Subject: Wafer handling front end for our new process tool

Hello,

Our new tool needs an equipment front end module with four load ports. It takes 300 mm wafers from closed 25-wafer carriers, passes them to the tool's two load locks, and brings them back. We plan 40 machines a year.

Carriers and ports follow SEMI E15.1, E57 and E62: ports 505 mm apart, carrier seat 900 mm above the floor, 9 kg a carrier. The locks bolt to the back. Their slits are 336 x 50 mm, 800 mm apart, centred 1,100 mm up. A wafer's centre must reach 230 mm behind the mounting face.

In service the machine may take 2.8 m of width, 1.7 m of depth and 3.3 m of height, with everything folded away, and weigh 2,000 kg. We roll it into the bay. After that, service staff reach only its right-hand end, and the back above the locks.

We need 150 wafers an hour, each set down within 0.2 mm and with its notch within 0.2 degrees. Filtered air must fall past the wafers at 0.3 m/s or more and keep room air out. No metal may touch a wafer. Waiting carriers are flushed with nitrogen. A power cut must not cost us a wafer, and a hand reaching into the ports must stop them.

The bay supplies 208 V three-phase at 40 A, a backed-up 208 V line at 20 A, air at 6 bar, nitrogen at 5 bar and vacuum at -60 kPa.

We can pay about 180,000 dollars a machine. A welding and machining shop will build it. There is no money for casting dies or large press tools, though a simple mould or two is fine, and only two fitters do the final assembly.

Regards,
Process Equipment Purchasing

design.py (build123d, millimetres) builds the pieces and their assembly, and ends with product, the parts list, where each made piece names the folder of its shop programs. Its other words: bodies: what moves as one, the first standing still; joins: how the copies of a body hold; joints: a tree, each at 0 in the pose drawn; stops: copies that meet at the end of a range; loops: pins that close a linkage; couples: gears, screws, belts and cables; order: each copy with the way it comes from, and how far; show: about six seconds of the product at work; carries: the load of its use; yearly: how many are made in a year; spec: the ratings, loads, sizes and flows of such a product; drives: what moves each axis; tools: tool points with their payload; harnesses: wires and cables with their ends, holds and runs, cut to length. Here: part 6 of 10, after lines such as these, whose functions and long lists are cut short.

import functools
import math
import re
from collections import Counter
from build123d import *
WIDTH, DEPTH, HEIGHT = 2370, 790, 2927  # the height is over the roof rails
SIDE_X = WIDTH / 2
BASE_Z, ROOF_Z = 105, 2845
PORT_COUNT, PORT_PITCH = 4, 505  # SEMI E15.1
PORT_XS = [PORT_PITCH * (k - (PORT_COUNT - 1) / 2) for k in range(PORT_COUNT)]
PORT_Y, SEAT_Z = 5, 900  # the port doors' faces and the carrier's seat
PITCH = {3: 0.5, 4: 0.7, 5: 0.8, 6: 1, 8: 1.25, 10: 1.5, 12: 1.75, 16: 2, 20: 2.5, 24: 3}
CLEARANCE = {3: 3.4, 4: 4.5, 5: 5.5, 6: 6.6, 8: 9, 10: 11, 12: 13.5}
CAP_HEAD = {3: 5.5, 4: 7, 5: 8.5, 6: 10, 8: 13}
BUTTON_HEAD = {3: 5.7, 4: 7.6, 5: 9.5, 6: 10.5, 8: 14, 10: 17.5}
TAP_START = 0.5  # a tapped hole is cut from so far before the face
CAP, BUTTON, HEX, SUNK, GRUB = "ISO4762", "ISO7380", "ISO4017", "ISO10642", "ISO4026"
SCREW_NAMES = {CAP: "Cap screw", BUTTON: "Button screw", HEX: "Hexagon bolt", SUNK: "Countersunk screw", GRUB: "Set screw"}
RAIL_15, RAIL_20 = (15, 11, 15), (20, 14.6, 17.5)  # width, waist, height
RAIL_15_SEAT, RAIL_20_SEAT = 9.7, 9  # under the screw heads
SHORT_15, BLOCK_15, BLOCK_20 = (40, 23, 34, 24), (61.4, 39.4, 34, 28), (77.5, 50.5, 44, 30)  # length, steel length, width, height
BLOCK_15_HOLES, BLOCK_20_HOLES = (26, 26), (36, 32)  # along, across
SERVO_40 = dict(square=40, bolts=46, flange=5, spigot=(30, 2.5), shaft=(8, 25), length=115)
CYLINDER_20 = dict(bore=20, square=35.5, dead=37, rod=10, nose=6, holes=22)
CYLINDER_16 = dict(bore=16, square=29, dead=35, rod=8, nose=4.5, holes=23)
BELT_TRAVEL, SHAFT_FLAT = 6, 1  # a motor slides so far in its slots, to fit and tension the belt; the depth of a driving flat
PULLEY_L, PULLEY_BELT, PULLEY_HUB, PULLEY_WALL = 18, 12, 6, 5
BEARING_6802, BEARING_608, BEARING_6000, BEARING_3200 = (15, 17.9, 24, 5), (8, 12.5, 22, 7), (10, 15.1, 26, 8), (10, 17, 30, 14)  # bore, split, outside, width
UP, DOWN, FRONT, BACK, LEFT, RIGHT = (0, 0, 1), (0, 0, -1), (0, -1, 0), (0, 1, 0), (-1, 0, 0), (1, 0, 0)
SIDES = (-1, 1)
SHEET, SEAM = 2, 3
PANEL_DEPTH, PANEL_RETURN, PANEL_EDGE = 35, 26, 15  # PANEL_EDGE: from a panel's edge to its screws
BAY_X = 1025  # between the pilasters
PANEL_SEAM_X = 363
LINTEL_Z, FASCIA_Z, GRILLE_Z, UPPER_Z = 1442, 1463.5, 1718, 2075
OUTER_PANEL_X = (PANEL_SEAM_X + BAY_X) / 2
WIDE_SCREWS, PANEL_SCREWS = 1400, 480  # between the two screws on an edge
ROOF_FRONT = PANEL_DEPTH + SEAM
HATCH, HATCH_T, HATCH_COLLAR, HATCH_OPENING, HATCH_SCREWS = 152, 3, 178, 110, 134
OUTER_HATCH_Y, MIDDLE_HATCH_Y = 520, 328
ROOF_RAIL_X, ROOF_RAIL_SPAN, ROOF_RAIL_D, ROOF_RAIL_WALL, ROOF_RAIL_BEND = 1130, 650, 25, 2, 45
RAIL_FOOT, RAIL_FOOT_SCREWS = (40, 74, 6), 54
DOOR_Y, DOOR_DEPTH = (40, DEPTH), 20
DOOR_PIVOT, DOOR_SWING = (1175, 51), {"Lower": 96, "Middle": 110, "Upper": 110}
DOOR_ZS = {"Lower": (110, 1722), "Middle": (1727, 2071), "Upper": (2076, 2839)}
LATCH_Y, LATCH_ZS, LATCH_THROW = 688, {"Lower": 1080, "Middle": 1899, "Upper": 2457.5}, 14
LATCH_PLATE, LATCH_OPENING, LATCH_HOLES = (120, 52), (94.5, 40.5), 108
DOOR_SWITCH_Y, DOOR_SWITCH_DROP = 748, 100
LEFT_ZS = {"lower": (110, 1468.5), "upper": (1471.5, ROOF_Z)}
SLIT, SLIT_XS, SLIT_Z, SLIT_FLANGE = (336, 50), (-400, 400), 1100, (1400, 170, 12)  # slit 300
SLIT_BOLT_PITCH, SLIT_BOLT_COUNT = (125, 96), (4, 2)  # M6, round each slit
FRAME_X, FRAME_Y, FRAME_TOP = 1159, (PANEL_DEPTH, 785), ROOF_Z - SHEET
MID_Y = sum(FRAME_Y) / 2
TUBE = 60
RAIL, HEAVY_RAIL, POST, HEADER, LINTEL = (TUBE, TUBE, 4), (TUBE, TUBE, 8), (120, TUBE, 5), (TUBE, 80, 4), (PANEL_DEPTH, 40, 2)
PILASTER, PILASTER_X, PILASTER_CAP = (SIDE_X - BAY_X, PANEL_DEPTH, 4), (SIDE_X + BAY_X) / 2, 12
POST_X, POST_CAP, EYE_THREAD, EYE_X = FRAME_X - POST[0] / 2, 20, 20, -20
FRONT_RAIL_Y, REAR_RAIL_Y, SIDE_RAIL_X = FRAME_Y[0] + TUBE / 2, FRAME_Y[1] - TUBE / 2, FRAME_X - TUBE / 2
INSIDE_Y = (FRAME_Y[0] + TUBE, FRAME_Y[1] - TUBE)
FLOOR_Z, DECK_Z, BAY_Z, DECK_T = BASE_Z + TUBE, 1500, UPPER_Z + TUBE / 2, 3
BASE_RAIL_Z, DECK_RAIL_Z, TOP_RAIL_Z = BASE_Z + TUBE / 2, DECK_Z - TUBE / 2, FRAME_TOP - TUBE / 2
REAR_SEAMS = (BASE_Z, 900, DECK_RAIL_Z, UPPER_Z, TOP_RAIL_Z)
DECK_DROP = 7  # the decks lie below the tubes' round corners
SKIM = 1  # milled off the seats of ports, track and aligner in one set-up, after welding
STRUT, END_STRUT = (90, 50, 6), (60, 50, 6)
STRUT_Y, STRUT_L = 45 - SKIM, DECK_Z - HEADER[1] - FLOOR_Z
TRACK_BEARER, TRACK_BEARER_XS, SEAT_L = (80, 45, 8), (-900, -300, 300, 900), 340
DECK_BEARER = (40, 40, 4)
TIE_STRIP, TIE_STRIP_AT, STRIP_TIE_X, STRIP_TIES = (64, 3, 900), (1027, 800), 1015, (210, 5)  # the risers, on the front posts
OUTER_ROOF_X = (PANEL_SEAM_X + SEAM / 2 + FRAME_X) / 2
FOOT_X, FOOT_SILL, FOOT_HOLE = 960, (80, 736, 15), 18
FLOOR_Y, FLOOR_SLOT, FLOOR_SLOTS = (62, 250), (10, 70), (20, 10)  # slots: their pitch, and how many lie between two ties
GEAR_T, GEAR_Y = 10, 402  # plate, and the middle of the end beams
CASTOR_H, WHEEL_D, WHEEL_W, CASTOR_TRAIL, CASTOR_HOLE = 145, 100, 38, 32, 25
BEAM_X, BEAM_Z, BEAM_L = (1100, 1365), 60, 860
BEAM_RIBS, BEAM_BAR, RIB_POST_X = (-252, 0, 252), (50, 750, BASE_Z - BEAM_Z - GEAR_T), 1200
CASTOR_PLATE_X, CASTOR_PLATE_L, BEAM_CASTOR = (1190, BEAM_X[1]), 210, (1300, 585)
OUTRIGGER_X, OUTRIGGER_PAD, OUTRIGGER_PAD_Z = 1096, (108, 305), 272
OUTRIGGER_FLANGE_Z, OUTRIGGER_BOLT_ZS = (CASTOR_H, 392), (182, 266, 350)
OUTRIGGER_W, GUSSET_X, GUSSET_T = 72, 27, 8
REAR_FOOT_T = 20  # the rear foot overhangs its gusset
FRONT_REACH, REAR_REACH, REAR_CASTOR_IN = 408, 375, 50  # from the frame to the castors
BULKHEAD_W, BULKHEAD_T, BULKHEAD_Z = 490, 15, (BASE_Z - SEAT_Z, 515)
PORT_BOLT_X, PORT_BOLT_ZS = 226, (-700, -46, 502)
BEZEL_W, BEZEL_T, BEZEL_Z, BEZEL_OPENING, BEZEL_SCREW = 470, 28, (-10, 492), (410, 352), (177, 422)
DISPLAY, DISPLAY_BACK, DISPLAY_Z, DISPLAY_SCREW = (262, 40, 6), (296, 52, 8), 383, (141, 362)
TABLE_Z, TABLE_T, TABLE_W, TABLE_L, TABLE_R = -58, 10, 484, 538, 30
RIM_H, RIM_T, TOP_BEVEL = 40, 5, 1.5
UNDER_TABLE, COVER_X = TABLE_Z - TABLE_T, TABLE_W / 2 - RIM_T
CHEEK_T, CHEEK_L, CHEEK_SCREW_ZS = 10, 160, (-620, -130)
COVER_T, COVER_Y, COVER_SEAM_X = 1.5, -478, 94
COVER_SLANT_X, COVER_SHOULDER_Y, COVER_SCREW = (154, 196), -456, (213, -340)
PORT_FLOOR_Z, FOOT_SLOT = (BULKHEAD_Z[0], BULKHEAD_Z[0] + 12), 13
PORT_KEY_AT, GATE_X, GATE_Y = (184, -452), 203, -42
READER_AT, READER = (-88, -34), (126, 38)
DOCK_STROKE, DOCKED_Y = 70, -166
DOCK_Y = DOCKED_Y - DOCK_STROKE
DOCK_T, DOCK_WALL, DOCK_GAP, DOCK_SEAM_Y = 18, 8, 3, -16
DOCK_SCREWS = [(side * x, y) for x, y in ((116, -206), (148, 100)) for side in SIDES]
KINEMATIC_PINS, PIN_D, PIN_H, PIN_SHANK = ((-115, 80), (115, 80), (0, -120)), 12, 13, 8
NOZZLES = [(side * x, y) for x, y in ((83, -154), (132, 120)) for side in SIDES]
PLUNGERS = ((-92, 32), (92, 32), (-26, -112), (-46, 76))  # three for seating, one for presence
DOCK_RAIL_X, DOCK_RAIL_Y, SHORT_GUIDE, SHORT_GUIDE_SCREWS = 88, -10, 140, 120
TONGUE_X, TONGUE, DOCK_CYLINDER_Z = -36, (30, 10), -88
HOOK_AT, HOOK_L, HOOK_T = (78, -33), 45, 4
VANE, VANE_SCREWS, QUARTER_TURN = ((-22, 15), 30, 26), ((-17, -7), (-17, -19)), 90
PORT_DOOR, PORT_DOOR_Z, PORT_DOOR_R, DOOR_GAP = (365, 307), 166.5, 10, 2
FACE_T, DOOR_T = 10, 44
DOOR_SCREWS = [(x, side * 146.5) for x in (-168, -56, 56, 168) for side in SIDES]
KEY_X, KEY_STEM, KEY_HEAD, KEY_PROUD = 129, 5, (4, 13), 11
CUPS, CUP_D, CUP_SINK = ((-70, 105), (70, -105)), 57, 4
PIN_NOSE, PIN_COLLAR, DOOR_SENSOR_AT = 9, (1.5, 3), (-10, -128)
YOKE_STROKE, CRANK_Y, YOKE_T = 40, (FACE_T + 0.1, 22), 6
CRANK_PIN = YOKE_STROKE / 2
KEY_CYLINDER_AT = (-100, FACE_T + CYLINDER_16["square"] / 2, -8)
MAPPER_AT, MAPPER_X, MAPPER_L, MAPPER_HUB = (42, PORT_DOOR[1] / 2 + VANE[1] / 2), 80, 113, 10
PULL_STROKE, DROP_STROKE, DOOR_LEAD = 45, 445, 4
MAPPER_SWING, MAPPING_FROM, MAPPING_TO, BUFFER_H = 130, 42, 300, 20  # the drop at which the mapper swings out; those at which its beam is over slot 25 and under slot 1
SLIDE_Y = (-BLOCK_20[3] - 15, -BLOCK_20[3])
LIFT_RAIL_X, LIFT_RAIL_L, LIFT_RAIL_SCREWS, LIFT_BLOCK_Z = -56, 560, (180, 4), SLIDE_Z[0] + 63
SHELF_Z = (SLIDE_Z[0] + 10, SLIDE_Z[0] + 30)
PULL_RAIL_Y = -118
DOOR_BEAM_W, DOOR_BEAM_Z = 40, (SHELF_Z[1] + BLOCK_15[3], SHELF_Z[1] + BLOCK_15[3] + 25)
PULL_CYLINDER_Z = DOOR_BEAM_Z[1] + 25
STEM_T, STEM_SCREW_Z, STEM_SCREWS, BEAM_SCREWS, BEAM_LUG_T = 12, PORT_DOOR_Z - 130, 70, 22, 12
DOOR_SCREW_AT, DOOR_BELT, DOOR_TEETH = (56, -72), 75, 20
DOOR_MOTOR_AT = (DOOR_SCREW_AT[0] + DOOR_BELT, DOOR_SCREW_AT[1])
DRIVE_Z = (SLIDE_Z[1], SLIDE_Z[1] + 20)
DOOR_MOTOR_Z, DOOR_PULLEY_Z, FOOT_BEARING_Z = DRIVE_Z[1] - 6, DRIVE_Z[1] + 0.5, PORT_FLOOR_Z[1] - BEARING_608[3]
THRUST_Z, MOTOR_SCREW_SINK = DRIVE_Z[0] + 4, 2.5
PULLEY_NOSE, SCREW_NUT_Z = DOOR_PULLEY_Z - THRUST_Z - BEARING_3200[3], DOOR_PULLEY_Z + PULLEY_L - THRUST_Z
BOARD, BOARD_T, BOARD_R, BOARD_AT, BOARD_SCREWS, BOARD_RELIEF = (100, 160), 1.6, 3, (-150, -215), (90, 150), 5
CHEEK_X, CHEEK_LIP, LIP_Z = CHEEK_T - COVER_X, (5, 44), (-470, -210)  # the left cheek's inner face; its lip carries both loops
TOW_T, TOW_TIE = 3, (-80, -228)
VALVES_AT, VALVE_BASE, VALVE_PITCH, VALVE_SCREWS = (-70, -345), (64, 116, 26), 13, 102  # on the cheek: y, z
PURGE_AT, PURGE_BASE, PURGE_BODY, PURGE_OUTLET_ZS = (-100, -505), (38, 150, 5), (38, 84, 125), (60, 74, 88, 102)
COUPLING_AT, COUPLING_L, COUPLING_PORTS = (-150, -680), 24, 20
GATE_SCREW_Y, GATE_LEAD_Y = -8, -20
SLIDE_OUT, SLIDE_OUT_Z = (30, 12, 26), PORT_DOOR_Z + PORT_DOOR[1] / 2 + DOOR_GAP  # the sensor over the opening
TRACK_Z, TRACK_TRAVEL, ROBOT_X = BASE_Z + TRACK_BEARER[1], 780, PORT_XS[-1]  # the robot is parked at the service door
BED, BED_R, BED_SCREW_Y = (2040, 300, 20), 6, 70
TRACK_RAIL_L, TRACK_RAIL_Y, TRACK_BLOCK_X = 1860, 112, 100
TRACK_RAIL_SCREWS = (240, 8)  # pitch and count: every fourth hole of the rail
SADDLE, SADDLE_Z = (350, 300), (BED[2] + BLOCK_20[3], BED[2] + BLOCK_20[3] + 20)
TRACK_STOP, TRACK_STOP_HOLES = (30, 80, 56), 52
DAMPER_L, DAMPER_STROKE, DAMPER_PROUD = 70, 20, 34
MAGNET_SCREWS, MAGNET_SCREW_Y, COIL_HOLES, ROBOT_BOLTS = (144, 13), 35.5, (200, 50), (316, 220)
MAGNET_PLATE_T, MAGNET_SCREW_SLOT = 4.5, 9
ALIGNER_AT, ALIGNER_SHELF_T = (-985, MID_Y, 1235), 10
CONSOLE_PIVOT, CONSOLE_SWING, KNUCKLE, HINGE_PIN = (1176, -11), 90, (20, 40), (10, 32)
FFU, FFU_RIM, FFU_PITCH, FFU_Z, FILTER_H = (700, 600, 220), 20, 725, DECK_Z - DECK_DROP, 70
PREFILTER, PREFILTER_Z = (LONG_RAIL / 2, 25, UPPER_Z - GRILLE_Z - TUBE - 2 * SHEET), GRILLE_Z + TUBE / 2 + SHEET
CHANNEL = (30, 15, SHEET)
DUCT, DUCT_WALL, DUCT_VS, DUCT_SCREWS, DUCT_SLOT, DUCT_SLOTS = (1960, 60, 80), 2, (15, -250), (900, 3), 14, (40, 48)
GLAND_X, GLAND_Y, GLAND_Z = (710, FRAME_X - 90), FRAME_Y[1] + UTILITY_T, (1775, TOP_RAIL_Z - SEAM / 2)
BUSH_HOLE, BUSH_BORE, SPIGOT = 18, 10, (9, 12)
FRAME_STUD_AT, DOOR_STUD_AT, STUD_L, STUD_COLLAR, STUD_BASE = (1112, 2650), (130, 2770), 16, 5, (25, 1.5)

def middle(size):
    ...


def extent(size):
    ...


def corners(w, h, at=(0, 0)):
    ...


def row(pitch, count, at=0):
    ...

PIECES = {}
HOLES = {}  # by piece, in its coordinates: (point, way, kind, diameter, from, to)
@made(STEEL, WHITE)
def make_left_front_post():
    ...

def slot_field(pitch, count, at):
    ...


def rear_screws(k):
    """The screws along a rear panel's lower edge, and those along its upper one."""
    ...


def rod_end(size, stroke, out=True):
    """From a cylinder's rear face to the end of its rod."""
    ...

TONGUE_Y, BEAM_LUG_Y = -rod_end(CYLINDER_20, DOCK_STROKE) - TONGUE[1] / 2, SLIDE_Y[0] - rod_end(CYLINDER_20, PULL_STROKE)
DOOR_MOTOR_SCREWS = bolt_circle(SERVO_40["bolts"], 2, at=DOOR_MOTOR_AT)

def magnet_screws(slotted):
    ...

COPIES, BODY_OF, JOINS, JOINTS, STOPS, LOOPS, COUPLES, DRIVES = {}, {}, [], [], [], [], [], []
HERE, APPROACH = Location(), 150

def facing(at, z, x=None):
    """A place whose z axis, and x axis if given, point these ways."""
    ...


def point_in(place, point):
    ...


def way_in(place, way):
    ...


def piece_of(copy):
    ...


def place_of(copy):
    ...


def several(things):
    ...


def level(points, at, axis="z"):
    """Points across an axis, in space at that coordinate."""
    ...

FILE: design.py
def note_hole(copy, seat, kind, d, start, end, pitch=None):
    """A hole in the piece of this copy, down the z axis of the seat."""
    local = place_of(copy).inverse() * seat
    HOLES.setdefault(piece_of(copy), set()).add((tuple(round(v, 3) + 0.0 for v in local.position), way_in(local, DOWN), kind, d, start, end))
    if pitch:
        tapped = {"male": False, "d": d, "pitch": pitch, "from": point_in(local, (0, 0, -start)), "to": point_in(local, (0, 0, -end))}
        if tapped not in PIECES[piece_of(copy)].setdefault("threads", []):
            PIECES[piece_of(copy)]["threads"].append(tapped)


class Unit:
    def __init__(self, name, at=HERE, body="frame"):
        self.name, self.at, self.body, self.steps = name, at, body, []

    def within(self, at=HERE, body=None):
        """The same sub-assembly, from another datum or for another body."""
        view = Unit(self.name, self.at * at, body or self.body)
        view.steps = self.steps
        return view

    def aside(self, name, at=HERE, body=None):
        """A sub-assembly that is built on the bench, and then mounted."""
        return Unit(name, self.at * at, body or self.body)

    def step(self, copies, way):
        """way: where it comes from; a list of moves from its place outward; or a word for what is laid in place."""
        how = {"in_place": way} if isinstance(way, str) else {"path": [way_in(self.at, move) for move in way]} if isinstance(way, list) else {"from": way_in(self.at, way), "travel": APPROACH}
        self.steps.append({"put": copies, **how})

    def mount(self, unit, way):
        self.steps.append({"group": unit.name, "steps": unit.steps})
        self.step(["@" + unit.name], way)

    def copy(self, piece, place, body):
        COPIES.setdefault(piece, []).append(place)
        name = f"{piece}-{len(COPIES[piece])}"
        BODY_OF[name] = body or self.body
        return name

    def put(self, piece, at=HERE, way=UP, body=None, **joins):
        """One copy, or one at each of several places. joins: weld=, press=, glue=, snap= name what it is joined to."""
        copies = [self.copy(piece, self.at * place, body) for place in several(at)]
        JOINS.extend([copy, other, kind] for kind, others in joins.items() for other in several(others) for copy in copies)
        self.step(copies, way)
        return copies if isinstance(at, list) else copies[0]

    def put_bought(self, parts, at=HERE, way=UP):
        """The parts of one bought unit, each a piece, or (piece, body) or (piece, body, place in the unit)."""
        parts = [(several(part) + [None, HERE][len(several(part)) - 1:]) for part in parts]
        copies = [self.copy(piece, self.at * at * shift, body) for piece, body, shift in parts]
        self.step(copies, way)
        return copies

    def screw(self, kind, d, length, seats, way, through, into, grip, sink=0, back=0, slotted=False):
        """Screws whose heads bear at seats, driven along way, both in the coordinates of the first copy that they pass through. grip: from the head to the thread; sink: the counterbore; back: the further way out into the open, or its further moves; slotted: they pass slots, and need no holes."""
        passed = several(through)
        datum, copies = place_of(passed[0] if passed else into), []
        for at in seats:
            seat = datum * Plane(at, z_dir=-Vector(way)).location
            copies.append(self.copy(f"{SCREW_NAMES[kind]} M{d}x{length}", seat, BODY_OF[into]))
            for copy in [] if slotted else passed:
                note_hole(copy, seat, "clear", CLEARANCE[d], 0, grip)
            if sink:
                note_hole(passed[0], seat, "counterbore", math.ceil((CAP_HEAD if kind == CAP else BUTTON_HEAD)[d] + 0.5), -sink, 0)
            if kind == SUNK:
                note_hole(passed[0], seat, "countersink", 2.24 * d, 0, 0.62 * d)
            if kind == GRUB:
                note_hole(into, seat, "tap", d, grip, length + d / 2, PITCH[d])
            elif "bought" in PIECES[piece_of(into)]:
                note_hole(into, seat, "tap", d, grip, length + 1, PITCH[d])
            else:
                note_hole(into, seat, "tap", d, grip - TAP_START, length + 1.5 * PITCH[d])
                note_hole(into, seat, "core", round(d - PITCH[d], 1), grip, length + 3 * PITCH[d])
        out, free = -Vector(way), length + sink + 1
        how = {"path": [way_in(datum, move) for move in (out * free, *back)]} if isinstance(back, list) else {"from": way_in(datum, out), "travel": free + back}
        self.steps.append({"put": copies, **how})
        return copies

    def screw_in(self, piece, places, into, wall=None):
        """A piece that goes into a tapped hole by its own thread, one at each place. wall: the hole goes through one so thick."""
        own, seats = PIECES[piece]["threads"][0], [self.at * place for place in several(places)]
        copies, length = [self.copy(piece, seat, BODY_OF[into]) for seat in seats], -own["to"][2]
        for seat in seats:
            note_hole(into, seat, "tap", own["d"], 0, wall or length + 1.5 * own["pitch"], own["pitch"])
        self.steps.append({"put": copies, "from": way_in(seats[0], UP), "travel": length + 80})
        return copies

    def cable_hole(self, at, through, d, depth):
        for copy in several(through):
            note_hole(copy, self.at * at, "clear", d, 0, depth)

    def put_grommet(self, at, out, into, wall):
        self.cable_hole(facing(at, out), into, BUSH_HOLE, wall)
        return self.put("Grommet", facing(at, out), [tuple(20 * Vector(out))], press=into)

    def put_pulley(self, piece, at, way, shaft, d, flat=0):
        """A bought pulley, locked on a shaft of diameter d by a set screw along its x, which bears on the flat."""
        pulley = self.put(piece, at, way, BODY_OF[shaft])
        self.screw(GRUB, 3, 4, [(d / 2 - flat + 4, 0, PULLEY_HUB / 2)], LEFT, [], pulley, 4 - PULLEY_WALL - flat, back=25)
        return pulley

    def joint(self, name, kind, on, moves, at, axis, limits=None, **more):
        JOINTS.append({"name": name, "type": kind, "on": on, "moves": moves, "at": point_in(self.at, at), "axis": way_in(self.at, axis), **({"range": list(limits)} if limits else {}), **more})


def drive(joint, by, rated, peak, speed, brake=False):
    DRIVES.append({"joint": joint, "by": by, "rated": rated, "peak": peak, "speed": speed, "brake": brake})


def stop(joint, at, *between):
    STOPS.extend({"joint": joint, "at": end, "between": list(between)} for end in several(at))


def weld_frame(machine):
    """The weldment, with arc welds all round."""
    frame = machine.aside("frame weldment")
    front = [frame.put(f"{name} front post", Pos(side * POST_X, FRONT_RAIL_Y, BASE_Z)) for side, name in zip(SIDES, ("Left", "Right"))]
    rear = [frame.put(f"{name} rear post", Pos(side * POST_X, REAR_RAIL_Y, BASE_Z)) for side, name in zip(SIDES, ("Left", "Right"))]
    for rail, z in (("Front base rail", BASE_RAIL_Z), ("Port header", DECK_Z - HEADER[1] / 2), ("Grille rail", GRILLE_Z), ("Bay rail", UPPER_Z), ("Front top rail", TOP_RAIL_Z)):
        frame.put(rail, Pos(0, FRONT_RAIL_Y, z), FRONT, weld=front)
    for rail, z in (("Rear base rail", BASE_RAIL_Z), ("Rear rail", REAR_SEAMS[1]), ("Rear deck rail", DECK_RAIL_Z), ("Rear rail", UPPER_Z), ("Rear top rail", TOP_RAIL_Z)):
        frame.put(rail, Pos(0, REAR_RAIL_Y, z), BACK, weld=rear)
    for side, *posts in zip(SIDES, front, rear):
        out, x, inward = (side, 0, 0), side * SIDE_RAIL_X, Rot(Z=90 + 90 * side)
        frame.put("Side base rail", Pos(x, MID_Y, BASE_RAIL_Z) * inward, out, weld=posts)
        frame.put("Cross rail", [Pos(x, MID_Y, z) * inward for z in (DECK_RAIL_Z, GRILLE_Z, UPPER_Z)], out, weld=posts)
        frame.put("Side top rail", Pos(x, MID_Y, TOP_RAIL_Z) * Rot(Z=90 - 90 * side), out, weld=posts)
        for post_copy, y, flip in zip(posts, (FRONT_RAIL_Y, REAR_RAIL_Y), (0, 180)):
            frame.put("Post cap", Pos(side * POST_X, y, FRAME_TOP - POST_CAP / 2) * Rot(flip, 90 - 90 * side, 0), weld=post_copy)
    frame.put("Aligner rail", Pos(-SIDE_RAIL_X, MID_Y, ALIGNER_AT[2] - ALIGNER_SHELF_T + SKIM - TUBE / 2), LEFT, weld=[front[0], rear[0]])
    note_hole("Post cap-3", place_of("Post cap-3") * Pos(EYE_X, 0, POST_CAP / 2), "tap", EYE_THREAD, 0, POST_CAP, PITCH[EYE_THREAD])
    base, deck, bay = ["Front base rail-1", "Rear base rail-1"], ["Port header-1", "Rear deck rail-1"], ["Bay rail-1", "Rear rail-2"]
    frame.put("Track bearer", [Pos(x, MID_Y, BASE_Z + SKIM + TRACK_BEARER[1] / 2) for x in TRACK_BEARER_XS], weld=base)
    frame.put("Deck bearer", [Pos(side * FFU_PITCH / 2, MID_Y, FFU_Z - DECK_T - DECK_BEARER[1] / 2) for side in SIDES], weld=deck)
    frame.put("Fan deck", Pos(0, MID_Y, FFU_Z), weld=deck)
    frame.put("Prefilter channel", Pos(0, INSIDE_Y[0] + CHANNEL[0] / 2, PREFILTER_Z - SHEET), RIGHT, weld=["Cross rail-2", "Cross rail-5"])
    frame.put("Prefilter channel", Pos(0, INSIDE_Y[0] + CHANNEL[0] / 2, PREFILTER_Z + PREFILTER[2] + SHEET) * Rot(Y=180), RIGHT, weld=["Cross rail-3", "Cross rail-6"])
    frame.put("Bay floor", Pos(0, MID_Y, BAY_Z - DECK_DROP + 1), weld=bay)
    frame.put("Cross rail", [Pos(side * PANEL_SEAM_X, MID_Y, TOP_RAIL_Z) for side in SIDES], weld=["Front top rail-1", "Rear top rail-1"])
    frame.put("Port strut", [Pos(x, STRUT_Y, FLOOR_Z) for x in row(PORT_PITCH, PORT_COUNT - 1)], FRONT, weld=[base[0], deck[0]])
    frame.put("End strut", [Pos(side * (BAY_X - END_STRUT[0] / 2), STRUT_Y, FLOOR_Z) for side in SIDES], FRONT, weld=[base[0], deck[0]])
    for side, name, front_post, rear_post in zip(SIDES, ("Left", "Right"), front, rear):
        upright = frame.put(f"{name} pilaster", Pos(side * PILASTER_X, PANEL_DEPTH / 2, BASE_Z), FRONT, weld=front_post)
        frame.put("Tie strip", Pos(side * TIE_STRIP_AT[0], INSIDE_Y[0], TIE_STRIP_AT[1]) * Rot(Y=90 - 90 * side), BACK, weld=front_post)
        frame.put("Pilaster cap", Pos(side * PILASTER_X, PANEL_DEPTH / 2, ROOF_Z) * Rot(Z=90 - 90 * side), weld=upright)
        frame.put("Outrigger pad", Pos(side * OUTRIGGER_X, 0, OUTRIGGER_PAD_Z), FRONT, weld=upright)
        frame.put("Outrigger pad", Pos(side * OUTRIGGER_X, FRAME_Y[1], OUTRIGGER_PAD_Z) * Rot(Z=180), BACK, weld=rear_post)
    frame.put("Gland plate", facing((middle(GLAND_X), GLAND_Y, middle(GLAND_Z)), BACK, LEFT), BACK, weld=["Rear top rail-1", bay[1], rear[1]])
    frame.put("Lintel", Pos(0, PANEL_DEPTH / 2, LINTEL_Z), FRONT, weld=deck[0])
    for z in lug_heights():
        frame.put("Door lug", Pos(*DOOR_PIVOT, z), RIGHT, weld=front[1] if z < FRAME_TOP else "Post cap-3")
    sills = frame.put("Foot sill", [Pos(side * FOOT_X, MID_Y, BASE_Z) for side in SIDES], DOWN, weld=base)
    frame.put("Port ledge", Pos(0, PORT_Y, BASE_Z), DOWN, weld=[base[0], *sills])
    slit_rails = ["Rear rail-1", deck[1]]
    flange = frame.put("Slit flange", Pos(0, FRAME_Y[1] - SLIT_FLANGE[2], SLIT_Z), BACK, weld=slit_rails)
    for x in SLIT_XS:
        for at in level(slot_field(SLIT_BOLT_PITCH, SLIT_BOLT_COUNT, (x, 0)), SLIT_FLANGE[2], "y"):
            note_hole(flange, place_of(flange) * facing(at, BACK), "tap", 6, 0, SLIT_FLANGE[2], PITCH[6])
    frame.put("Rear middle panel", Pos(0, FRAME_Y[1], middle(REAR_SEAMS[1:3])), BACK, weld=slit_rails + rear)
    machine.mount(frame, UP)
    for k, (x, y) in enumerate(corners(2 * FOOT_X, REAR_RAIL_Y - FRONT_RAIL_Y, (0, MID_Y))):
        foot = machine.aside(f"foot {k + 1}", Pos(x, y))
        sole = foot.put("Levelling foot", Rot(X=180))
        foot.put("Foot nut", Pos(0, 0, BASE_Z - FOOT_SILL[2]) * Rot(X=180))
        note_hole(sills[x > 0], place_of(sole), "tap", 16, BASE_Z - FOOT_SILL[2], BASE_Z, PITCH[16])
        machine.mount(foot, DOWN)
    for k, side in enumerate(SIDES):
        machine.screw_in("Pilaster plug", Pos(side * ROOF_RAIL_X, PANEL_DEPTH / 2, ROOF_Z), f"Pilaster cap-{k + 1}", PILASTER_CAP)


def lug_heights():
    return [low for low, _ in DOOR_ZS.values()] + [FRAME_TOP]


def fit_castor(unit, x, y, heading, plate_t=GEAR_T):
    """heading: the way that the wheel trails, in degrees from the machine's +x."""
    at = unit.at.inverse() * Pos(*point_in(unit.at, (x, y, CASTOR_H))) * Rot(Z=heading)
    unit.put_bought(["Castor fork", ("Castor wheel", None, Pos(CASTOR_TRAIL, 0, WHEEL_D / 2 - CASTOR_H) * Rot(X=90))], at, DOWN)
    unit.put("Jack nut", Pos(x, y, CASTOR_H + plate_t))


def fit_transport_gear(machine):
    plate_z, top = CASTOR_H + GEAR_T / 2, BEAM_Z + GEAR_T
    for k, side in enumerate(SIDES):
        beam = machine.aside(f"end beam {k + 1}", Pos(0, GEAR_Y) * Rot(Z=90 - 90 * side))
        plate = beam.put("Beam plate", Pos(middle(BEAM_X), 0, BEAM_Z))
        bar = beam.put("Beam bar", Pos(SIDE_RAIL_X, 0, top), weld=plate)
        beam.put("Beam gusset", [Pos(RIB_POST_X, y, top) for y in BEAM_RIBS], weld=[plate, bar])
        for end in SIDES:
            riser = beam.put("Beam riser", Pos(middle(CASTOR_PLATE_X), end * (BEAM_L + GEAR_T) / 2, BEAM_Z), weld=plate)
            beam.put("Castor plate", Pos(BEAM_CASTOR[0], end * BEAM_CASTOR[1], plate_z) * Rot(X=90 - 90 * end), weld=riser)
        for end in SIDES:
            fit_castor(beam, BEAM_CASTOR[0], end * BEAM_CASTOR[1], 180 if end == side else -90 if side > 0 else 0)
        machine.mount(beam, DOWN)
        machine.screw(HEX, 10, 55, [(SIDE_RAIL_X - middle(BEAM_X), y, 0) for y in BEAM_RIBS], UP, [plate, bar], f"Side base rail-{k + 1}", BASE_Z - BEAM_Z)
        for j, (end, y, reach, inward, foot_t) in enumerate((("Front", 0, FRONT_REACH, 0, GEAR_T), ("Rear", FRAME_Y[1], REAR_REACH, REAR_CASTOR_IN, REAR_FOOT_T))):
            number, inboard = 2 * k + j + 1, side if j else -side
            leg = machine.aside(f"outrigger {number}", Pos(side * OUTRIGGER_X, y) * Rot(Z=180 * j))
            flange = leg.put("Outrigger flange", Pos(0, -GEAR_T, CASTOR_H))
            foot = leg.put(f"{end} outrigger foot", Pos(inboard * inward, -reach, CASTOR_H + foot_t / 2) * Rot(Y=90 + 90 * inboard), weld=flange)
            leg.put(f"{end} gusset", Pos(inboard * GUSSET_X, -2 * GEAR_T, CASTOR_H + foot_t), weld=[flange, foot])
            fit_castor(leg, inboard * inward, -reach, -90 * j, foot_t)
            machine.mount(leg, BACK if j else FRONT)
            machine.screw(HEX, 10, 18, [(0, -GEAR_T, z - CASTOR_H) for z in OUTRIGGER_BOLT_ZS], BACK, flange, f"Outrigger pad-{number}", GEAR_T)


def fit_front_panels(machine):
    """Each is screwed from inside, through the rails, into its returns."""
    def panel(piece, x, low, high, rails, screw_xs):
        copy = machine.put(piece, Pos(x, 0, (low + high) / 2), FRONT)
        for rail, z in zip(rails, (low + PANEL_EDGE + SEAM / 2, high - PANEL_EDGE - SEAM / 2)):
            machine.screw(CAP, 4, 65, [(x + u, TUBE / 2, z - place_of(rail).position.Z) for u in screw_xs], FRONT, rail, copy, TUBE)
    panel("Fascia", 0, FASCIA_Z, GRILLE_Z, ("Port header-1", "Grille rail-1"), row(WIDE_SCREWS, 2))
    panel("Grille", 0, GRILLE_Z, UPPER_Z, ("Grille rail-1", "Bay rail-1"), row(WIDE_SCREWS, 2))
    for piece, x in (("Outer front panel", -OUTER_PANEL_X), ("Middle front panel", 0), ("Outer front panel", OUTER_PANEL_X)):
        panel(piece, x, UPPER_Z, ROOF_Z + SEAM / 2, ("Bay rail-1", "Front top rail-1"), row(PANEL_SCREWS, 2))


def fit_floor(machine):
    for k, rail in enumerate(("Front base rail-1", "Rear base rail-1")):
        plate = machine.put("Floor plate", Pos(0, MID_Y, FLOOR_Z) * Rot(Z=180 * k) * Pos(0, FLOOR_Y[0] - MID_Y), [(0, 0, 120), (0, 40 - 80 * k, 0), (WIDTH, 0, 0)])
        machine.screw(BUTTON, 5, 10, [(x, 20, SHEET) for x in row(WIDE_SCREWS, 2)], DOWN, plate, rail, SHEET)


def fit_roof(machine):
    for name, x, y in (("Left", -OUTER_ROOF_X, OUTER_HATCH_Y), ("Middle", 0, MIDDLE_HATCH_Y), ("Right", OUTER_ROOF_X, OUTER_HATCH_Y)):
        sheet = machine.put(f"{name} roof", Pos(x, ROOF_FRONT, ROOF_Z))
        machine.screw(BUTTON, 5, 10, [(u, FRAME_Y[1] + SHEET - ROOF_FRONT, -19) for u in row(PANEL_SCREWS, 2)], FRONT, sheet, "Rear top rail-1", SHEET)
        collar = machine.put("Hatch collar", Pos(x, y, ROOF_Z))
        cover = machine.put("Hatch cover", Pos(x, y, ROOF_Z + SHEET))
        machine.screw(BUTTON, 4, 10, level(corners(HATCH_SCREWS, HATCH_SCREWS), HATCH_T), DOWN, [cover, collar], sheet, HATCH_T + SHEET)
    for k, (side, sheet) in enumerate(zip(SIDES, ("Left roof-1", "Right roof-1"))):
        rail = machine.aside(f"roof rail {k + 1}", Pos(side * ROOF_RAIL_X, MID_Y, ROOF_Z))
        feet = rail.put("Roof rail foot", [Pos(0, y) for y in row(ROOF_RAIL_SPAN, 2)])
        rail.put("Roof rail", Pos(0, 0, RAIL_FOOT[2]), weld=feet)
        machine.mount(rail, UP)
        for j, (end, foot) in enumerate(zip(SIDES, feet)):
            for way, into in ((end, f"Post cap-{2 * k + j + 1}"), (-end, f"Side top rail-{k + 1}")):
                machine.screw(BUTTON, 6, 16, [(0, way * RAIL_FOOT_SCREWS / 2, RAIL_FOOT[2])], DOWN, [foot, sheet], into, RAIL_FOOT[2] + SHEET)


def screw_rear_panel(machine, k, panel):
    rails = ("Rear base rail-1", "Rear rail-1", "Rear deck rail-1", "Rear rail-2", "Rear top rail-1")
    for rail, screws in zip(rails[k:], rear_screws(k)):
        machine.screw(BUTTON, 5, 10, level(screws, SHEET, "y"), FRONT, panel, rail, SHEET, slotted=True)


def fit_utility_wall(machine):
    wall = machine.aside("rear lower wall", Pos(0, FRAME_Y[1]))
    panel = wall.put("Rear lower panel", Pos(0, 0, middle(REAR_SEAMS[:2])))
    fit_utilities(wall, panel)
    machine.mount(wall, [(0, 40, 0), (0, 0, 60), (0, 200, 0), (0, 0, CASTOR_H), (0, DEPTH, 0)])
    screw_rear_panel(machine, 0, panel)


def fit_door_switches(machine):
    """Each is wired to the cable that hangs out of its hole, and then screwed in."""
    for _, top in DOOR_ZS.values():
        machine.screw_in("Door switch", facing((FRAME_X, DOOR_SWITCH_Y, top - DOOR_SWITCH_DROP), RIGHT), "Right rear post-1", POST[2])


def fit_rear_and_left(machine):
    """They close the machine once it is wired."""
    for duct in last("Wiring duct", len(DUCT_VS)):
        machine.put("Duct cover", place_of(duct) * Pos(0, 0, DUCT[2]), BACK, snap=duct)
    for k, piece in ((2, "Rear plenum panel"), (3, "Rear upper panel")):
        screw_rear_panel(machine, k, machine.put(piece, Pos(0, FRAME_Y[1], middle(REAR_SEAMS[k:k + 2])), [(0, 20, 0), (GLAND_X[0] - SIDE_X, 0, 0), (0, DEPTH, 0)]))
    for name, zs in LEFT_ZS.items():
        panel, seat = machine.put(f"Left {name} panel", Pos(-SIDE_X, middle(DOOR_Y), middle(zs)) * Rot(Z=-90), LEFT), SIDE_X - FRAME_X - SHEET
        for end, upright in zip(SIDES, ("Left rear post-1", "Left front post-1")):
            machine.screw(BUTTON, 5, 10, [(end * (extent(DOOR_Y) / 2 - 19), seat, z) for z in row(extent(zs) - 300, 2)], BACK, panel, upright, SHEET, sink=seat)


def fit_side_doors(machine):
    for name, zs in DOOR_ZS.items():
        body, latch = f"{name.lower()} door", f"{name.lower()} latch"
        door = machine.aside(body, Pos(SIDE_X, 0) * Rot(Z=90), body)
        leaf = door.put(f"{name} door", Pos(middle(DOOR_Y), 0, middle(zs)))
        if f"{name} door gasket" in PIECES:
            door.put(f"{name} door gasket", Pos(middle(DOOR_Y), 0, middle(zs)), BACK, glue=leaf)
        if name == "Upper":
            door.put("Door earth stud", facing((DOOR_STUD_AT[0], SHEET, DOOR_STUD_AT[1]), BACK, LEFT), BACK, weld=leaf)  # stud weld
        machine.mount(door, RIGHT)
        case, bolt = machine.put_bought([("Latch case", body), ("Latch bolt", latch)], door.at * Pos(LATCH_Y, 0, LATCH_ZS[name]), [(0, -LATCH_THROW, 0), (APPROACH, 0, 0)])
        machine.screw(BUTTON, 4, 10, [(x, -3, 0) for x in row(LATCH_HOLES, 2)], BACK, case, leaf, 3)
        door.joint(latch, "slide", body, latch, (LATCH_Y, 40, LATCH_ZS[name]), LEFT, (0, LATCH_THROW))
        stop(latch, (0, LATCH_THROW), bolt, case)
        machine.joint(body, "hinge", "frame", body, (*DOOR_PIVOT, zs[0]), DOWN, (0, DOOR_SWING[name]), after={latch: LATCH_THROW, **({"console": CONSOLE_SWING} if name == "Lower" else {})})
    for k, z in enumerate(lug_heights()):
        machine.put("Door pin", Pos(*DOOR_PIVOT, min(z - 9.5, ROOF_Z - 16)), [(0, 0, 20 if k else -20)], press=f"Door lug-{k + 1}")


def fit_guide(unit, rail, carriage, at, host, screw, screw_xs, block_xs, body, ends=None):
    """A rail along the x of its place, screwed down, and its carriages slid on from the end. screw: (size, length, grip)."""
    guide = unit.within(at)
    copy = guide.put(rail)
    guide.screw(CAP, *screw[:2], [(x, 0, screw[2]) for x in screw_xs], DOWN, copy, host, screw[2], sink=9)
    return [guide.put(carriage, Pos(x, 0), ends or (math.copysign(1, x), 0, 0), body) for x in block_xs]


def block_screws(carriage, holes, over, thick):
    """The seats of a carriage's screws, in the coordinates of the copy that lies over it."""
    return [point_in(place_of(over).inverse() * place_of(carriage), (u, v, thick)) for u, v in holes]


def fit_door_drive(port, n, bulkhead):
    """Gives the door's beam, and the outer ring of the ball screw's foot bearing, which is pressed on at the bench."""
    slide, door, screw, motor = (f"{name} {n}" for name in ("door slide", "port door", "door screw", "door motor"))
    rail_at = facing((LIFT_RAIL_X, 0, LIFT_BLOCK_Z - DROP_STROKE / 2), FRONT, UP)
    carriage, = fit_guide(port, "Door rail", "Door carriage", rail_at, bulkhead, (5, 16, RAIL_20_SEAT), row(*LIFT_RAIL_SCREWS), [DROP_STROKE / 2], slide)
    plate = port.put("Door slide", way=FRONT, body=slide)
    port.screw(CAP, 5, 20, block_screws(carriage, corners(*BLOCK_20_HOLES), plate, -SLIDE_Y[0]), BACK, plate, carriage, extent(SLIDE_Y))
    bench = port.aside(f"door ball screw {n}", Pos(*DOOR_SCREW_AT))
    spindle, nut = bench.put_bought([("Door ball screw", screw, Pos(0, 0, THRUST_Z)), ("Door ball nut", slide, Pos(0, 0, SHELF_Z[0]))])
    inner, foot = bench.put_bought([("Foot inner ring", screw), "Foot outer ring"], Pos(0, 0, FOOT_BEARING_Z), DOWN)
    JOINS.append([inner, spindle, "press"])
    port.mount(bench, DOWN)
    port.screw(CAP, 4, 20, [(x, 0, -10) for x in row(32, 2)], UP, nut, plate, 10)
    bracket = port.put("Door drive bracket")
    fit_bearing(port, "Thrust", Pos(*DOOR_SCREW_AT, THRUST_Z), spindle, bracket, seat="glue")
    port.screw(CAP, 6, 20, [(x, BULKHEAD_T - 6.5, middle(DRIVE_Z)) for x in (DOOR_SCREW_AT[0] - 10, DOOR_MOTOR_AT[0] + 10)], FRONT, bulkhead, bracket, BULKHEAD_T - 6.5, sink=6.5)
    case, shaft = port.put_bought(["Door motor case", ("Door motor shaft", motor)], Pos(*DOOR_MOTOR_AT, DOOR_MOTOR_Z) * Rot(Z=180), DOWN)
    seat = DRIVE_Z[1] - MOTOR_SCREW_SINK
    port.screw(BUTTON, 4, 8, level(DOOR_MOTOR_SCREWS, seat), DOWN, bracket, case, seat - DOOR_MOTOR_Z, back=MOTOR_SCREW_SINK, slotted=True)
    pulleys = [port.put_pulley("Door pulley", Pos(*DOOR_MOTOR_AT, DOOR_PULLEY_Z), UP, shaft, SERVO_40["shaft"][0], SHAFT_FLAT), port.put("Door screw pulley", Pos(*DOOR_SCREW_AT, DOOR_PULLEY_Z), body=screw)]
    port.put("Lock nut", Pos(*DOOR_SCREW_AT, THRUST_Z + SCREW_NUT_Z), body=screw)
    belt = port.put("Door belt", Pos(*DOOR_SCREW_AT, DOOR_PULLEY_Z + PULLEY_BELT), "wound")
    port.put("Belt guard", Pos(*DOOR_SCREW_AT, DRIVE_Z[1]), snap=bracket)

    runner, = fit_guide(port.within(body=slide), "Pull rail", "Pull carriage", facing((0, PULL_RAIL_Y, SHELF_Z[1]), UP, BACK), plate, (4, 20, RAIL_15_SEAT), row(SHORT_GUIDE_SCREWS, 2), [-PULL_STROKE / 2], door)
    beam = port.put("Door beam", way=FRONT, body=door)
    port.screw(CAP, 4, 30, block_screws(runner, corners(*BLOCK_15_HOLES), beam, BLOCK_15[3] + extent(DOOR_BEAM_Z)), DOWN, beam, runner, extent(DOOR_BEAM_Z))
    barrel, piston = port.put_bought([("Pull cylinder", door), ("Pull rod", slide, Pos(0, 0, PULL_STROKE))], facing((0, BEAM_LUG_Y, PULL_CYLINDER_Z), BACK, UP))
    tow, half, grip = port.put("Hose tow", way=FRONT, body=door), CYLINDER_20["holes"] / 2, BEAM_LUG_T + TOW_T
    port.screw(CAP, 5, 25, [(side * half, BEAM_LUG_Y - grip, PULL_CYLINDER_Z + side * half) for side in SIDES], BACK, [tow, beam], barrel, grip)
    port.screw(CAP, 6, 25, [(0, SLIDE_Y[1], PULL_CYLINDER_Z)], FRONT, plate, piston, extent(SLIDE_Y))

    lift, draw = f"door lift {n}", f"door pull {n}"
    port.joint(lift, "slide", "frame", slide, (LIFT_RAIL_X, -RAIL_20[2], LIFT_BLOCK_Z), DOWN, (0, DROP_STROKE), after={draw: PULL_STROKE})
    port.joint(draw, "slide", slide, door, (0, PULL_RAIL_Y, DOOR_BEAM_Z[0]), BACK, (0, PULL_STROKE))
    port.joint(screw, "hinge", "frame", screw, (*DOOR_SCREW_AT, DRIVE_Z[0]), UP)
    port.joint(motor, "hinge", "frame", motor, (*DOOR_MOTOR_AT, DOOR_MOTOR_Z), UP)
    COUPLES.append({"follows": screw, "drive": lift, "ratio": 360 / DOOR_LEAD, "between": [spindle, nut], "unit": True})
    COUPLES.append({"follows": motor, "drive": screw, "between": pulleys, "belt": belt})
    stop(lift, 0, plate, bracket)
    stop(draw, (0, PULL_STROKE), piston, barrel)
    drive(lift, [case, shaft], 450, 1350, 200, brake=True)
    drive(draw, [barrel, piston], 140, 140, 80)
    return beam, foot


def fit_bearing(unit, name, at, shaft, housing, way=UP, seat="press"):
    """seat: how the outer ring is held."""
    inner, outer = unit.put_bought([(f"{name} inner ring", BODY_OF[shaft]), (f"{name} outer ring", BODY_OF[housing])], at, way)
    JOINS.extend([[inner, shaft, "press"], [outer, housing, seat]])


def fit_housing(unit, piece, bearing, at, shaft, way):
    """A housing is given its bearing, and comes onto the shaft's end from that way."""
    bench = unit.aside(f"{piece.lower()} {len(COPIES.get(piece, ())) + 1}")
    housing = bench.put(piece)
    fit_bearing(bench, bearing, at, shaft, housing, DOWN if way == UP else UP)
    unit.mount(bench, way)
    return housing


def fit_port_door(port, n, beam):
    body, yoke_body, mapper = f"port door {n}", f"yoke {n}", f"mapper {n}"
    door = port.aside(body, Pos(0, 0, PORT_DOOR_Z), body)
    face = door.put("Door face")
    cups = [facing((x, CUP_SINK, z), FRONT) for x, z in CUPS]
    door.put("Suction cup", cups, FRONT)
    door.screw_in("Registration pin", cups, face, FACE_T - CUP_SINK)
    door.screw_in("Door sensor", facing((DOOR_SENSOR_AT[0], 0, DOOR_SENSOR_AT[1]), FRONT), face, FACE_T)
    door.joint(f"unlatch {n}", "slide", body, yoke_body, KEY_CYLINDER_AT, RIGHT, (0, YOKE_STROKE))
    for side, name in zip(SIDES, ("left", "right")):
        key, x = f"{name} key {n}", side * KEY_X
        door.put("Key bush", facing((x, 0, 0), BACK), BACK, press=face)
        shank = door.put("Latch key", facing((x, 0, 0), BACK), FRONT, key)
        door.put("Key crank", Pos(x, 0), BACK, key, press=shank)
        door.joint(key, "hinge", body, key, (x, FACE_T / 2, 0), BACK)
        LOOPS.append({"type": "slot", "between": [yoke_body, key], "at": point_in(door.at, (x - CRANK_PIN, CRANK_Y[1] + YOKE_T / 2, CRANK_PIN)), "axis": BACK, "along": UP})
    yoke = door.put("Key yoke", way=BACK, body=yoke_body)
    barrel, piston = door.put_bought(["Key cylinder", ("Key rod", yoke_body)], facing(KEY_CYLINDER_AT, RIGHT), BACK)
    square, half = CYLINDER_16["square"], CYLINDER_16["holes"] / 2
    door.screw(CAP, 3, 30, [(square / 2 - 5, -half, 6), (square / 2 - 5, half, 69)], LEFT, barrel, face, square - 5, sink=5)
    door.screw(CAP, 4, 16, [(KEY_CYLINDER_AT[0] + rod_end(CYLINDER_16, YOKE_STROKE, out=False) + 8, *KEY_CYLINDER_AT[1:])], LEFT, yoke, piston, 8)
    case = door.put("Door case", way=BACK)
    door.screw(CAP, 3, 16, level(DOOR_SCREWS, 3.5, "y"), BACK, face, case, FACE_T - 3.5, sink=3.5)
    vane, shaft = door.put_bought(["Vane case", ("Vane shaft", mapper)], facing((-7, *MAPPER_AT), RIGHT))
    door.screw(CAP, 3, 35, level(VANE_SCREWS, VANE[1] / 2 - 3, "y"), FRONT, vane, case, VANE[1] - 3, sink=3)
    fork = door.put("Mapper fork", Pos(0, *MAPPER_AT), RIGHT, mapper, glue=shaft)
    for side in SIDES:
        door.screw_in("Mapper head", facing((side * (MAPPER_X + 5), MAPPER_AT[0], MAPPER_AT[1] + MAPPER_L), (side, 0, 0)), fork, 8)
    stem = door.put("Door stem", Pos(0, 0, -PORT_DOOR_Z), BACK)
    door.screw(CAP, 6, 25, [(x, DOOR_T + STEM_T, STEM_SCREW_Z) for x in row(STEM_SCREWS, 2)], FRONT, stem, case, STEM_T)
    port.mount(door, BACK)
    port.screw(CAP, 6, 25, [(x, DOOR_T + STEM_T, middle(DOOR_BEAM_Z)) for x in row(BEAM_SCREWS, 2)], FRONT, stem, beam, STEM_T)
    door.joint(mapper, "hinge", body, mapper, (0, *MAPPER_AT), RIGHT, (0, QUARTER_TURN), after={f"door pull {n}": PULL_STROKE, f"door lift {n}": MAPPER_SWING})
    stop(f"unlatch {n}", (0, YOKE_STROKE), piston, barrel)
    drive(f"unlatch {n}", [barrel, piston], 90, 90, 80)
    drive(mapper, [vane, shaft], 0.38, 0.38, 180)

def fit_dock(port, n, bulkhead, table):
    body, hook = f"dock {n}", f"hook {n}"
    dock, holes = port.within(Pos(0, DOCK_Y), body), [(0, y) for y in row(BLOCK_15_HOLES[1], 2)]
    rails = [facing((side * DOCK_RAIL_X, DOCK_Y + DOCK_RAIL_Y + DOCK_STROKE / 2, TABLE_Z), UP, BACK) for side in SIDES]
    carriages = [fit_guide(port, "Dock rail", "Dock carriage", at, table, (4, 20, RAIL_15_SEAT), row(SHORT_GUIDE_SCREWS, 2), [-DOCK_STROKE / 2], body)[0] for at in rails]
    sledge, seat = dock.aside(f"dock base {n}"), -DOCK_T - 5
    base = sledge.put("Dock base")
    tongue = sledge.put("Dock tongue", Pos(TONGUE_X, -rod_end(CYLINDER_20, DOCK_STROKE) - DOCK_Y, DOCK_CYLINDER_Z), DOWN, weld=base)
    dock.mount(sledge, UP)
    grip = seat - TABLE_Z - SHORT_15[3]
    for carriage in carriages:
        dock.screw(CAP, 4, 16, block_screws(carriage, holes, base, seat - TABLE_Z), DOWN, base, carriage, grip, sink=5)
    barrel, piston = port.put_bought(["Dock cylinder", ("Dock rod", body, Pos(0, 0, DOCK_STROKE))], facing((TONGUE_X, 0, DOCK_CYLINDER_Z), FRONT), [(0, 0, -45), (0, -560, 0)])
    half = CYLINDER_20["holes"] / 2
    port.screw(CAP, 5, 20, [(TONGUE_X + side * half, BULKHEAD_T - 5.5, DOCK_CYLINDER_Z + side * half) for side in SIDES], FRONT, bulkhead, barrel, BULKHEAD_T - 5.5, sink=5.5)
    port.screw(CAP, 6, 20, [(0, -TONGUE[1], 0)], BACK, tongue, piston, TONGUE[1], back=[(0, 0, -RIM_H), (0, -TABLE_L, 0)])
    top = dock.aside(f"dock plate {n}")
    plate = top.put("Dock plate")
    top.put("Kinematic pin", [Pos(*at) for at in KINEMATIC_PINS], press=plate)
    top.screw_in("Purge nozzle", [Pos(x, y) * Rot(Z=180 * (x > 0)) for x, y in NOZZLES], plate, DOCK_T)
    top.screw_in("Seat plunger", [Pos(*at) for at in PLUNGERS], plate, DOCK_T)
    vane, shaft = top.put_bought(["Vane case", ("Vane shaft", hook)], facing((7, *HOOK_AT), LEFT), DOWN)
    top.screw(CAP, 3, 35, level(VANE_SCREWS, VANE[1] / 2 - 3, "y"), FRONT, vane, plate, VANE[1] - 3, sink=3)
    top.put("Carrier hook", Pos(0, *HOOK_AT), [(-12, 0, 0), (0, 0, -40)], hook, glue=shaft)
    dock.mount(top, UP)
    dock.screw(CAP, 4, 20, level(DOCK_SCREWS, -6), DOWN, plate, base, DOCK_T - 6, sink=6)
    dock.joint(body, "slide", "frame", body, (0, DOCK_RAIL_Y, TABLE_Z + RAIL_15[2]), BACK, (0, DOCK_STROKE))
    dock.joint(hook, "hinge", body, hook, (0, *HOOK_AT), RIGHT, (0, QUARTER_TURN))
    stop(body, (0, DOCK_STROKE), tongue, table)
    drive(body, [barrel, piston], 140, 140, 70)
    drive(hook, [vane, shaft], 0.38, 0.38, 180)


def fit_port(machine, n):
    """Built and tested on the bench, then bolted to two struts."""
    port = machine.aside(f"load port {n}", Pos(PORT_XS[n - 1], PORT_Y, SEAT_Z))
    bulkhead = port.put("Bulkhead")
    port.put("Protrusion sensor", Pos(0, BULKHEAD_T, SLIDE_OUT_Z), BACK, glue=bulkhead)
    beam, foot = fit_door_drive(port, n, bulkhead)
    board = port.put("Port board", facing((BOARD_AT[0], 0, BOARD_AT[1]), FRONT), FRONT)
    port.screw(BUTTON, 3, 8, level(corners(*BOARD_SCREWS), BOARD_T), DOWN, board, bulkhead, BOARD_T)
    port.screw_in("Port coupling", facing((COUPLING_AT[0], BULKHEAD_T, COUPLING_AT[1]), BACK), bulkhead, BULKHEAD_T)
    top = port.aside(f"table {n}")
    rim = top.put("Table rim")
    table = top.put("Table", weld=rim)
    cheeks = [top.put(f"{name} port cheek", way=DOWN, weld=table) for name in ("Left", "Right")]
    floor = top.put("Port floor", way=DOWN, weld=cheeks)
    stop(f"door lift {n}", DROP_STROKE, last("Door slide"), *top.screw_in("Buffer", Pos(0, middle(SLIDE_Y), PORT_FLOOR_Z[1]), floor))
    valves = top.put("Valve block", facing((CHEEK_X, *VALVES_AT), RIGHT), RIGHT)
    top.screw(CAP, 4, 10, [(0, y, 5) for y in row(VALVE_SCREWS, 2)], DOWN, valves, cheeks[0], 5, sink=VALVE_BASE[2] - 5)
    purge = top.put("Purge controller", facing((CHEEK_X, *PURGE_AT), RIGHT), RIGHT)
    top.screw(CAP, 4, 10, [(side * 13, side * 69, PURGE_BASE[2]) for side in SIDES], DOWN, purge, cheeks[0], PURGE_BASE[2])
    port.mount(top, [(0, 0, -BEARING_608[3] - 1), (0, -TABLE_L, 0)])
    for side, cheek in zip(SIDES, cheeks):
        port.screw(CAP, 5, 20, [(side * (COVER_X - CHEEK_T / 2), BULKHEAD_T - 6, z) for z in CHEEK_SCREW_ZS], FRONT, bulkhead, cheek, BULKHEAD_T - 6, sink=6)
    JOINS.append([foot, floor, "glue"])
    for side, gate_piece in zip(SIDES, ("Gate sender", "Gate receiver")):
        sensor = port.put(gate_piece, Pos(side * GATE_X, GATE_Y, TABLE_Z))
        port.screw(CAP, 4, 20, [(side * GATE_X, GATE_Y + GATE_SCREW_Y, UNDER_TABLE)], UP, table, sensor, TABLE_T, back=APPROACH)
    fit_dock(port, n, bulkhead, table)
    fit_port_door(port, n, beam)
    port.put("Port key", Pos(*PORT_KEY_AT, TABLE_Z), glue=table)
    port.put("Tag reader", Pos(READER_AT[0], 0, READER_AT[1]), [(0, -30, 0), (0, 0, 600)], glue=bulkhead)
    surround = port.aside(f"bezel {n}")
    bezel = surround.put("Bezel")
    display = surround.put("Port display", Pos(0, DISPLAY[2] - BEZEL_T, DISPLAY_Z), BACK)
    surround.screw(BUTTON, 3, 10, [(side * DISPLAY_SCREW[0], -BEZEL_T, DISPLAY_SCREW[1]) for side in SIDES], BACK, bezel, display, DISPLAY[2])
    port.mount(surround, UP)
    port.screw(BUTTON, 10, 40, [(side * BEZEL_SCREW[0], -BEZEL_T, BEZEL_SCREW[1]) for side in SIDES], BACK, bezel, bulkhead, BEZEL_T)
    for wire in (wire_dock, wire_port_door, wire_table):
        wire(port, n)
    machine.mount(port, FRONT)
    struts = ["End strut-1"] + [f"Port strut-{k}" for k in range(1, PORT_COUNT)] + ["End strut-2"]
    for side, strut in zip(SIDES, struts[n - 1:]):
        machine.screw(CAP, 8, 25, [(side * (PORT_BOLT_X if z > TABLE_Z else COVER_X - CHEEK_T - 7), 0, z) for z in PORT_BOLT_ZS], BACK, bulkhead, strut, BULKHEAD_T)
    cover = port.aside(f"port cover {n}")
    front = cover.put("Port front")
    wings = [cover.put(f"{name} port cover", way=(side, 0, 0), weld=front) for side, name in zip(SIDES, ("Left", "Right"))]
    machine.mount(cover, [(0, 0, -32), (0, -TABLE_L, 0)])
    for side, wing in zip(SIDES, wings):
        machine.screw(BUTTON, 4, 10, [(side * COVER_SCREW[0], COVER_SCREW[1], BULKHEAD_Z[0] - COVER_T)], UP, wing, floor, COVER_T)


def fit_track(machine):
    """Gives the saddle."""
    track = machine.aside("track", Pos(0, MID_Y, TRACK_Z))
    bed, carriages = track.put("Track bed"), []
    for side in SIDES:
        carriages += fit_guide(track, "Track rail", "Track carriage", Pos(0, side * TRACK_RAIL_Y, BED[2]), bed, (5, 20, RAIL_20_SEAT), row(*TRACK_RAIL_SCREWS), row(2 * TRACK_BLOCK_X, 2, ROBOT_X), "saddle", RIGHT)
    for side in SIDES:
        end = track.within(Rot(Z=90 - 90 * side) * Pos(TRACK_TRAVEL + SADDLE[0] / 2 + DAMPER_PROUD, 0, BED[2]))
        holder = end.put("Track stop")
        end.screw(CAP, 8, 25, [(TRACK_STOP[0] / 2, y, 12) for y in row(TRACK_STOP_HOLES, 2)], DOWN, holder, bed, 12, sink=TRACK_STOP[2] - 12)
        stop("track", side * TRACK_TRAVEL - ROBOT_X, "Saddle-1", *end.screw_in("Shock absorber", facing((0, 0, middle(SADDLE_Z) - BED[2]), LEFT), holder, TRACK_STOP[0]))
    magnets = track.put("Magnet track", Pos(0, 0, BED[2]))
    for slotted in (False, True):
        track.screw(BUTTON, 5, 16, level(magnet_screws(slotted), MAGNET_PLATE_T), DOWN, magnets, bed, MAGNET_PLATE_T, slotted=slotted)
    coil = track.put("Motor coil", Pos(ROBOT_X, 0, BED[2]), body="saddle")
    saddle = track.put("Saddle", Pos(ROBOT_X, 0), body="saddle")
    for carriage in carriages:
        track.screw(CAP, 5, 20, block_screws(carriage, corners(*BLOCK_20_HOLES), saddle, BLOCK_20[3] + 14.5), DOWN, saddle, carriage, 14.5, sink=5.5)
    track.screw(CAP, 5, 10, level(corners(*COIL_HOLES), SADDLE_Z[1] - 5.5), DOWN, saddle, coil, 4.5, sink=5.5)
    machine.mount(track, [(0, 0, 40), (WIDTH, 0, 0)])
    for k, x in enumerate(TRACK_BEARER_XS):
        machine.screw(CAP, 8, 20, [(x, side * BED_SCREW_Y, 11) for side in SIDES], DOWN, bed, f"Track bearer-{k + 1}", 11, sink=9)
    track.joint("track", "slide", "frame", "saddle", (ROBOT_X, 0, SADDLE_Z[0]), RIGHT, (-TRACK_TRAVEL - ROBOT_X, TRACK_TRAVEL - ROBOT_X))
    drive("track", [magnets, coil], 420, 900, 1000)
    return saddle
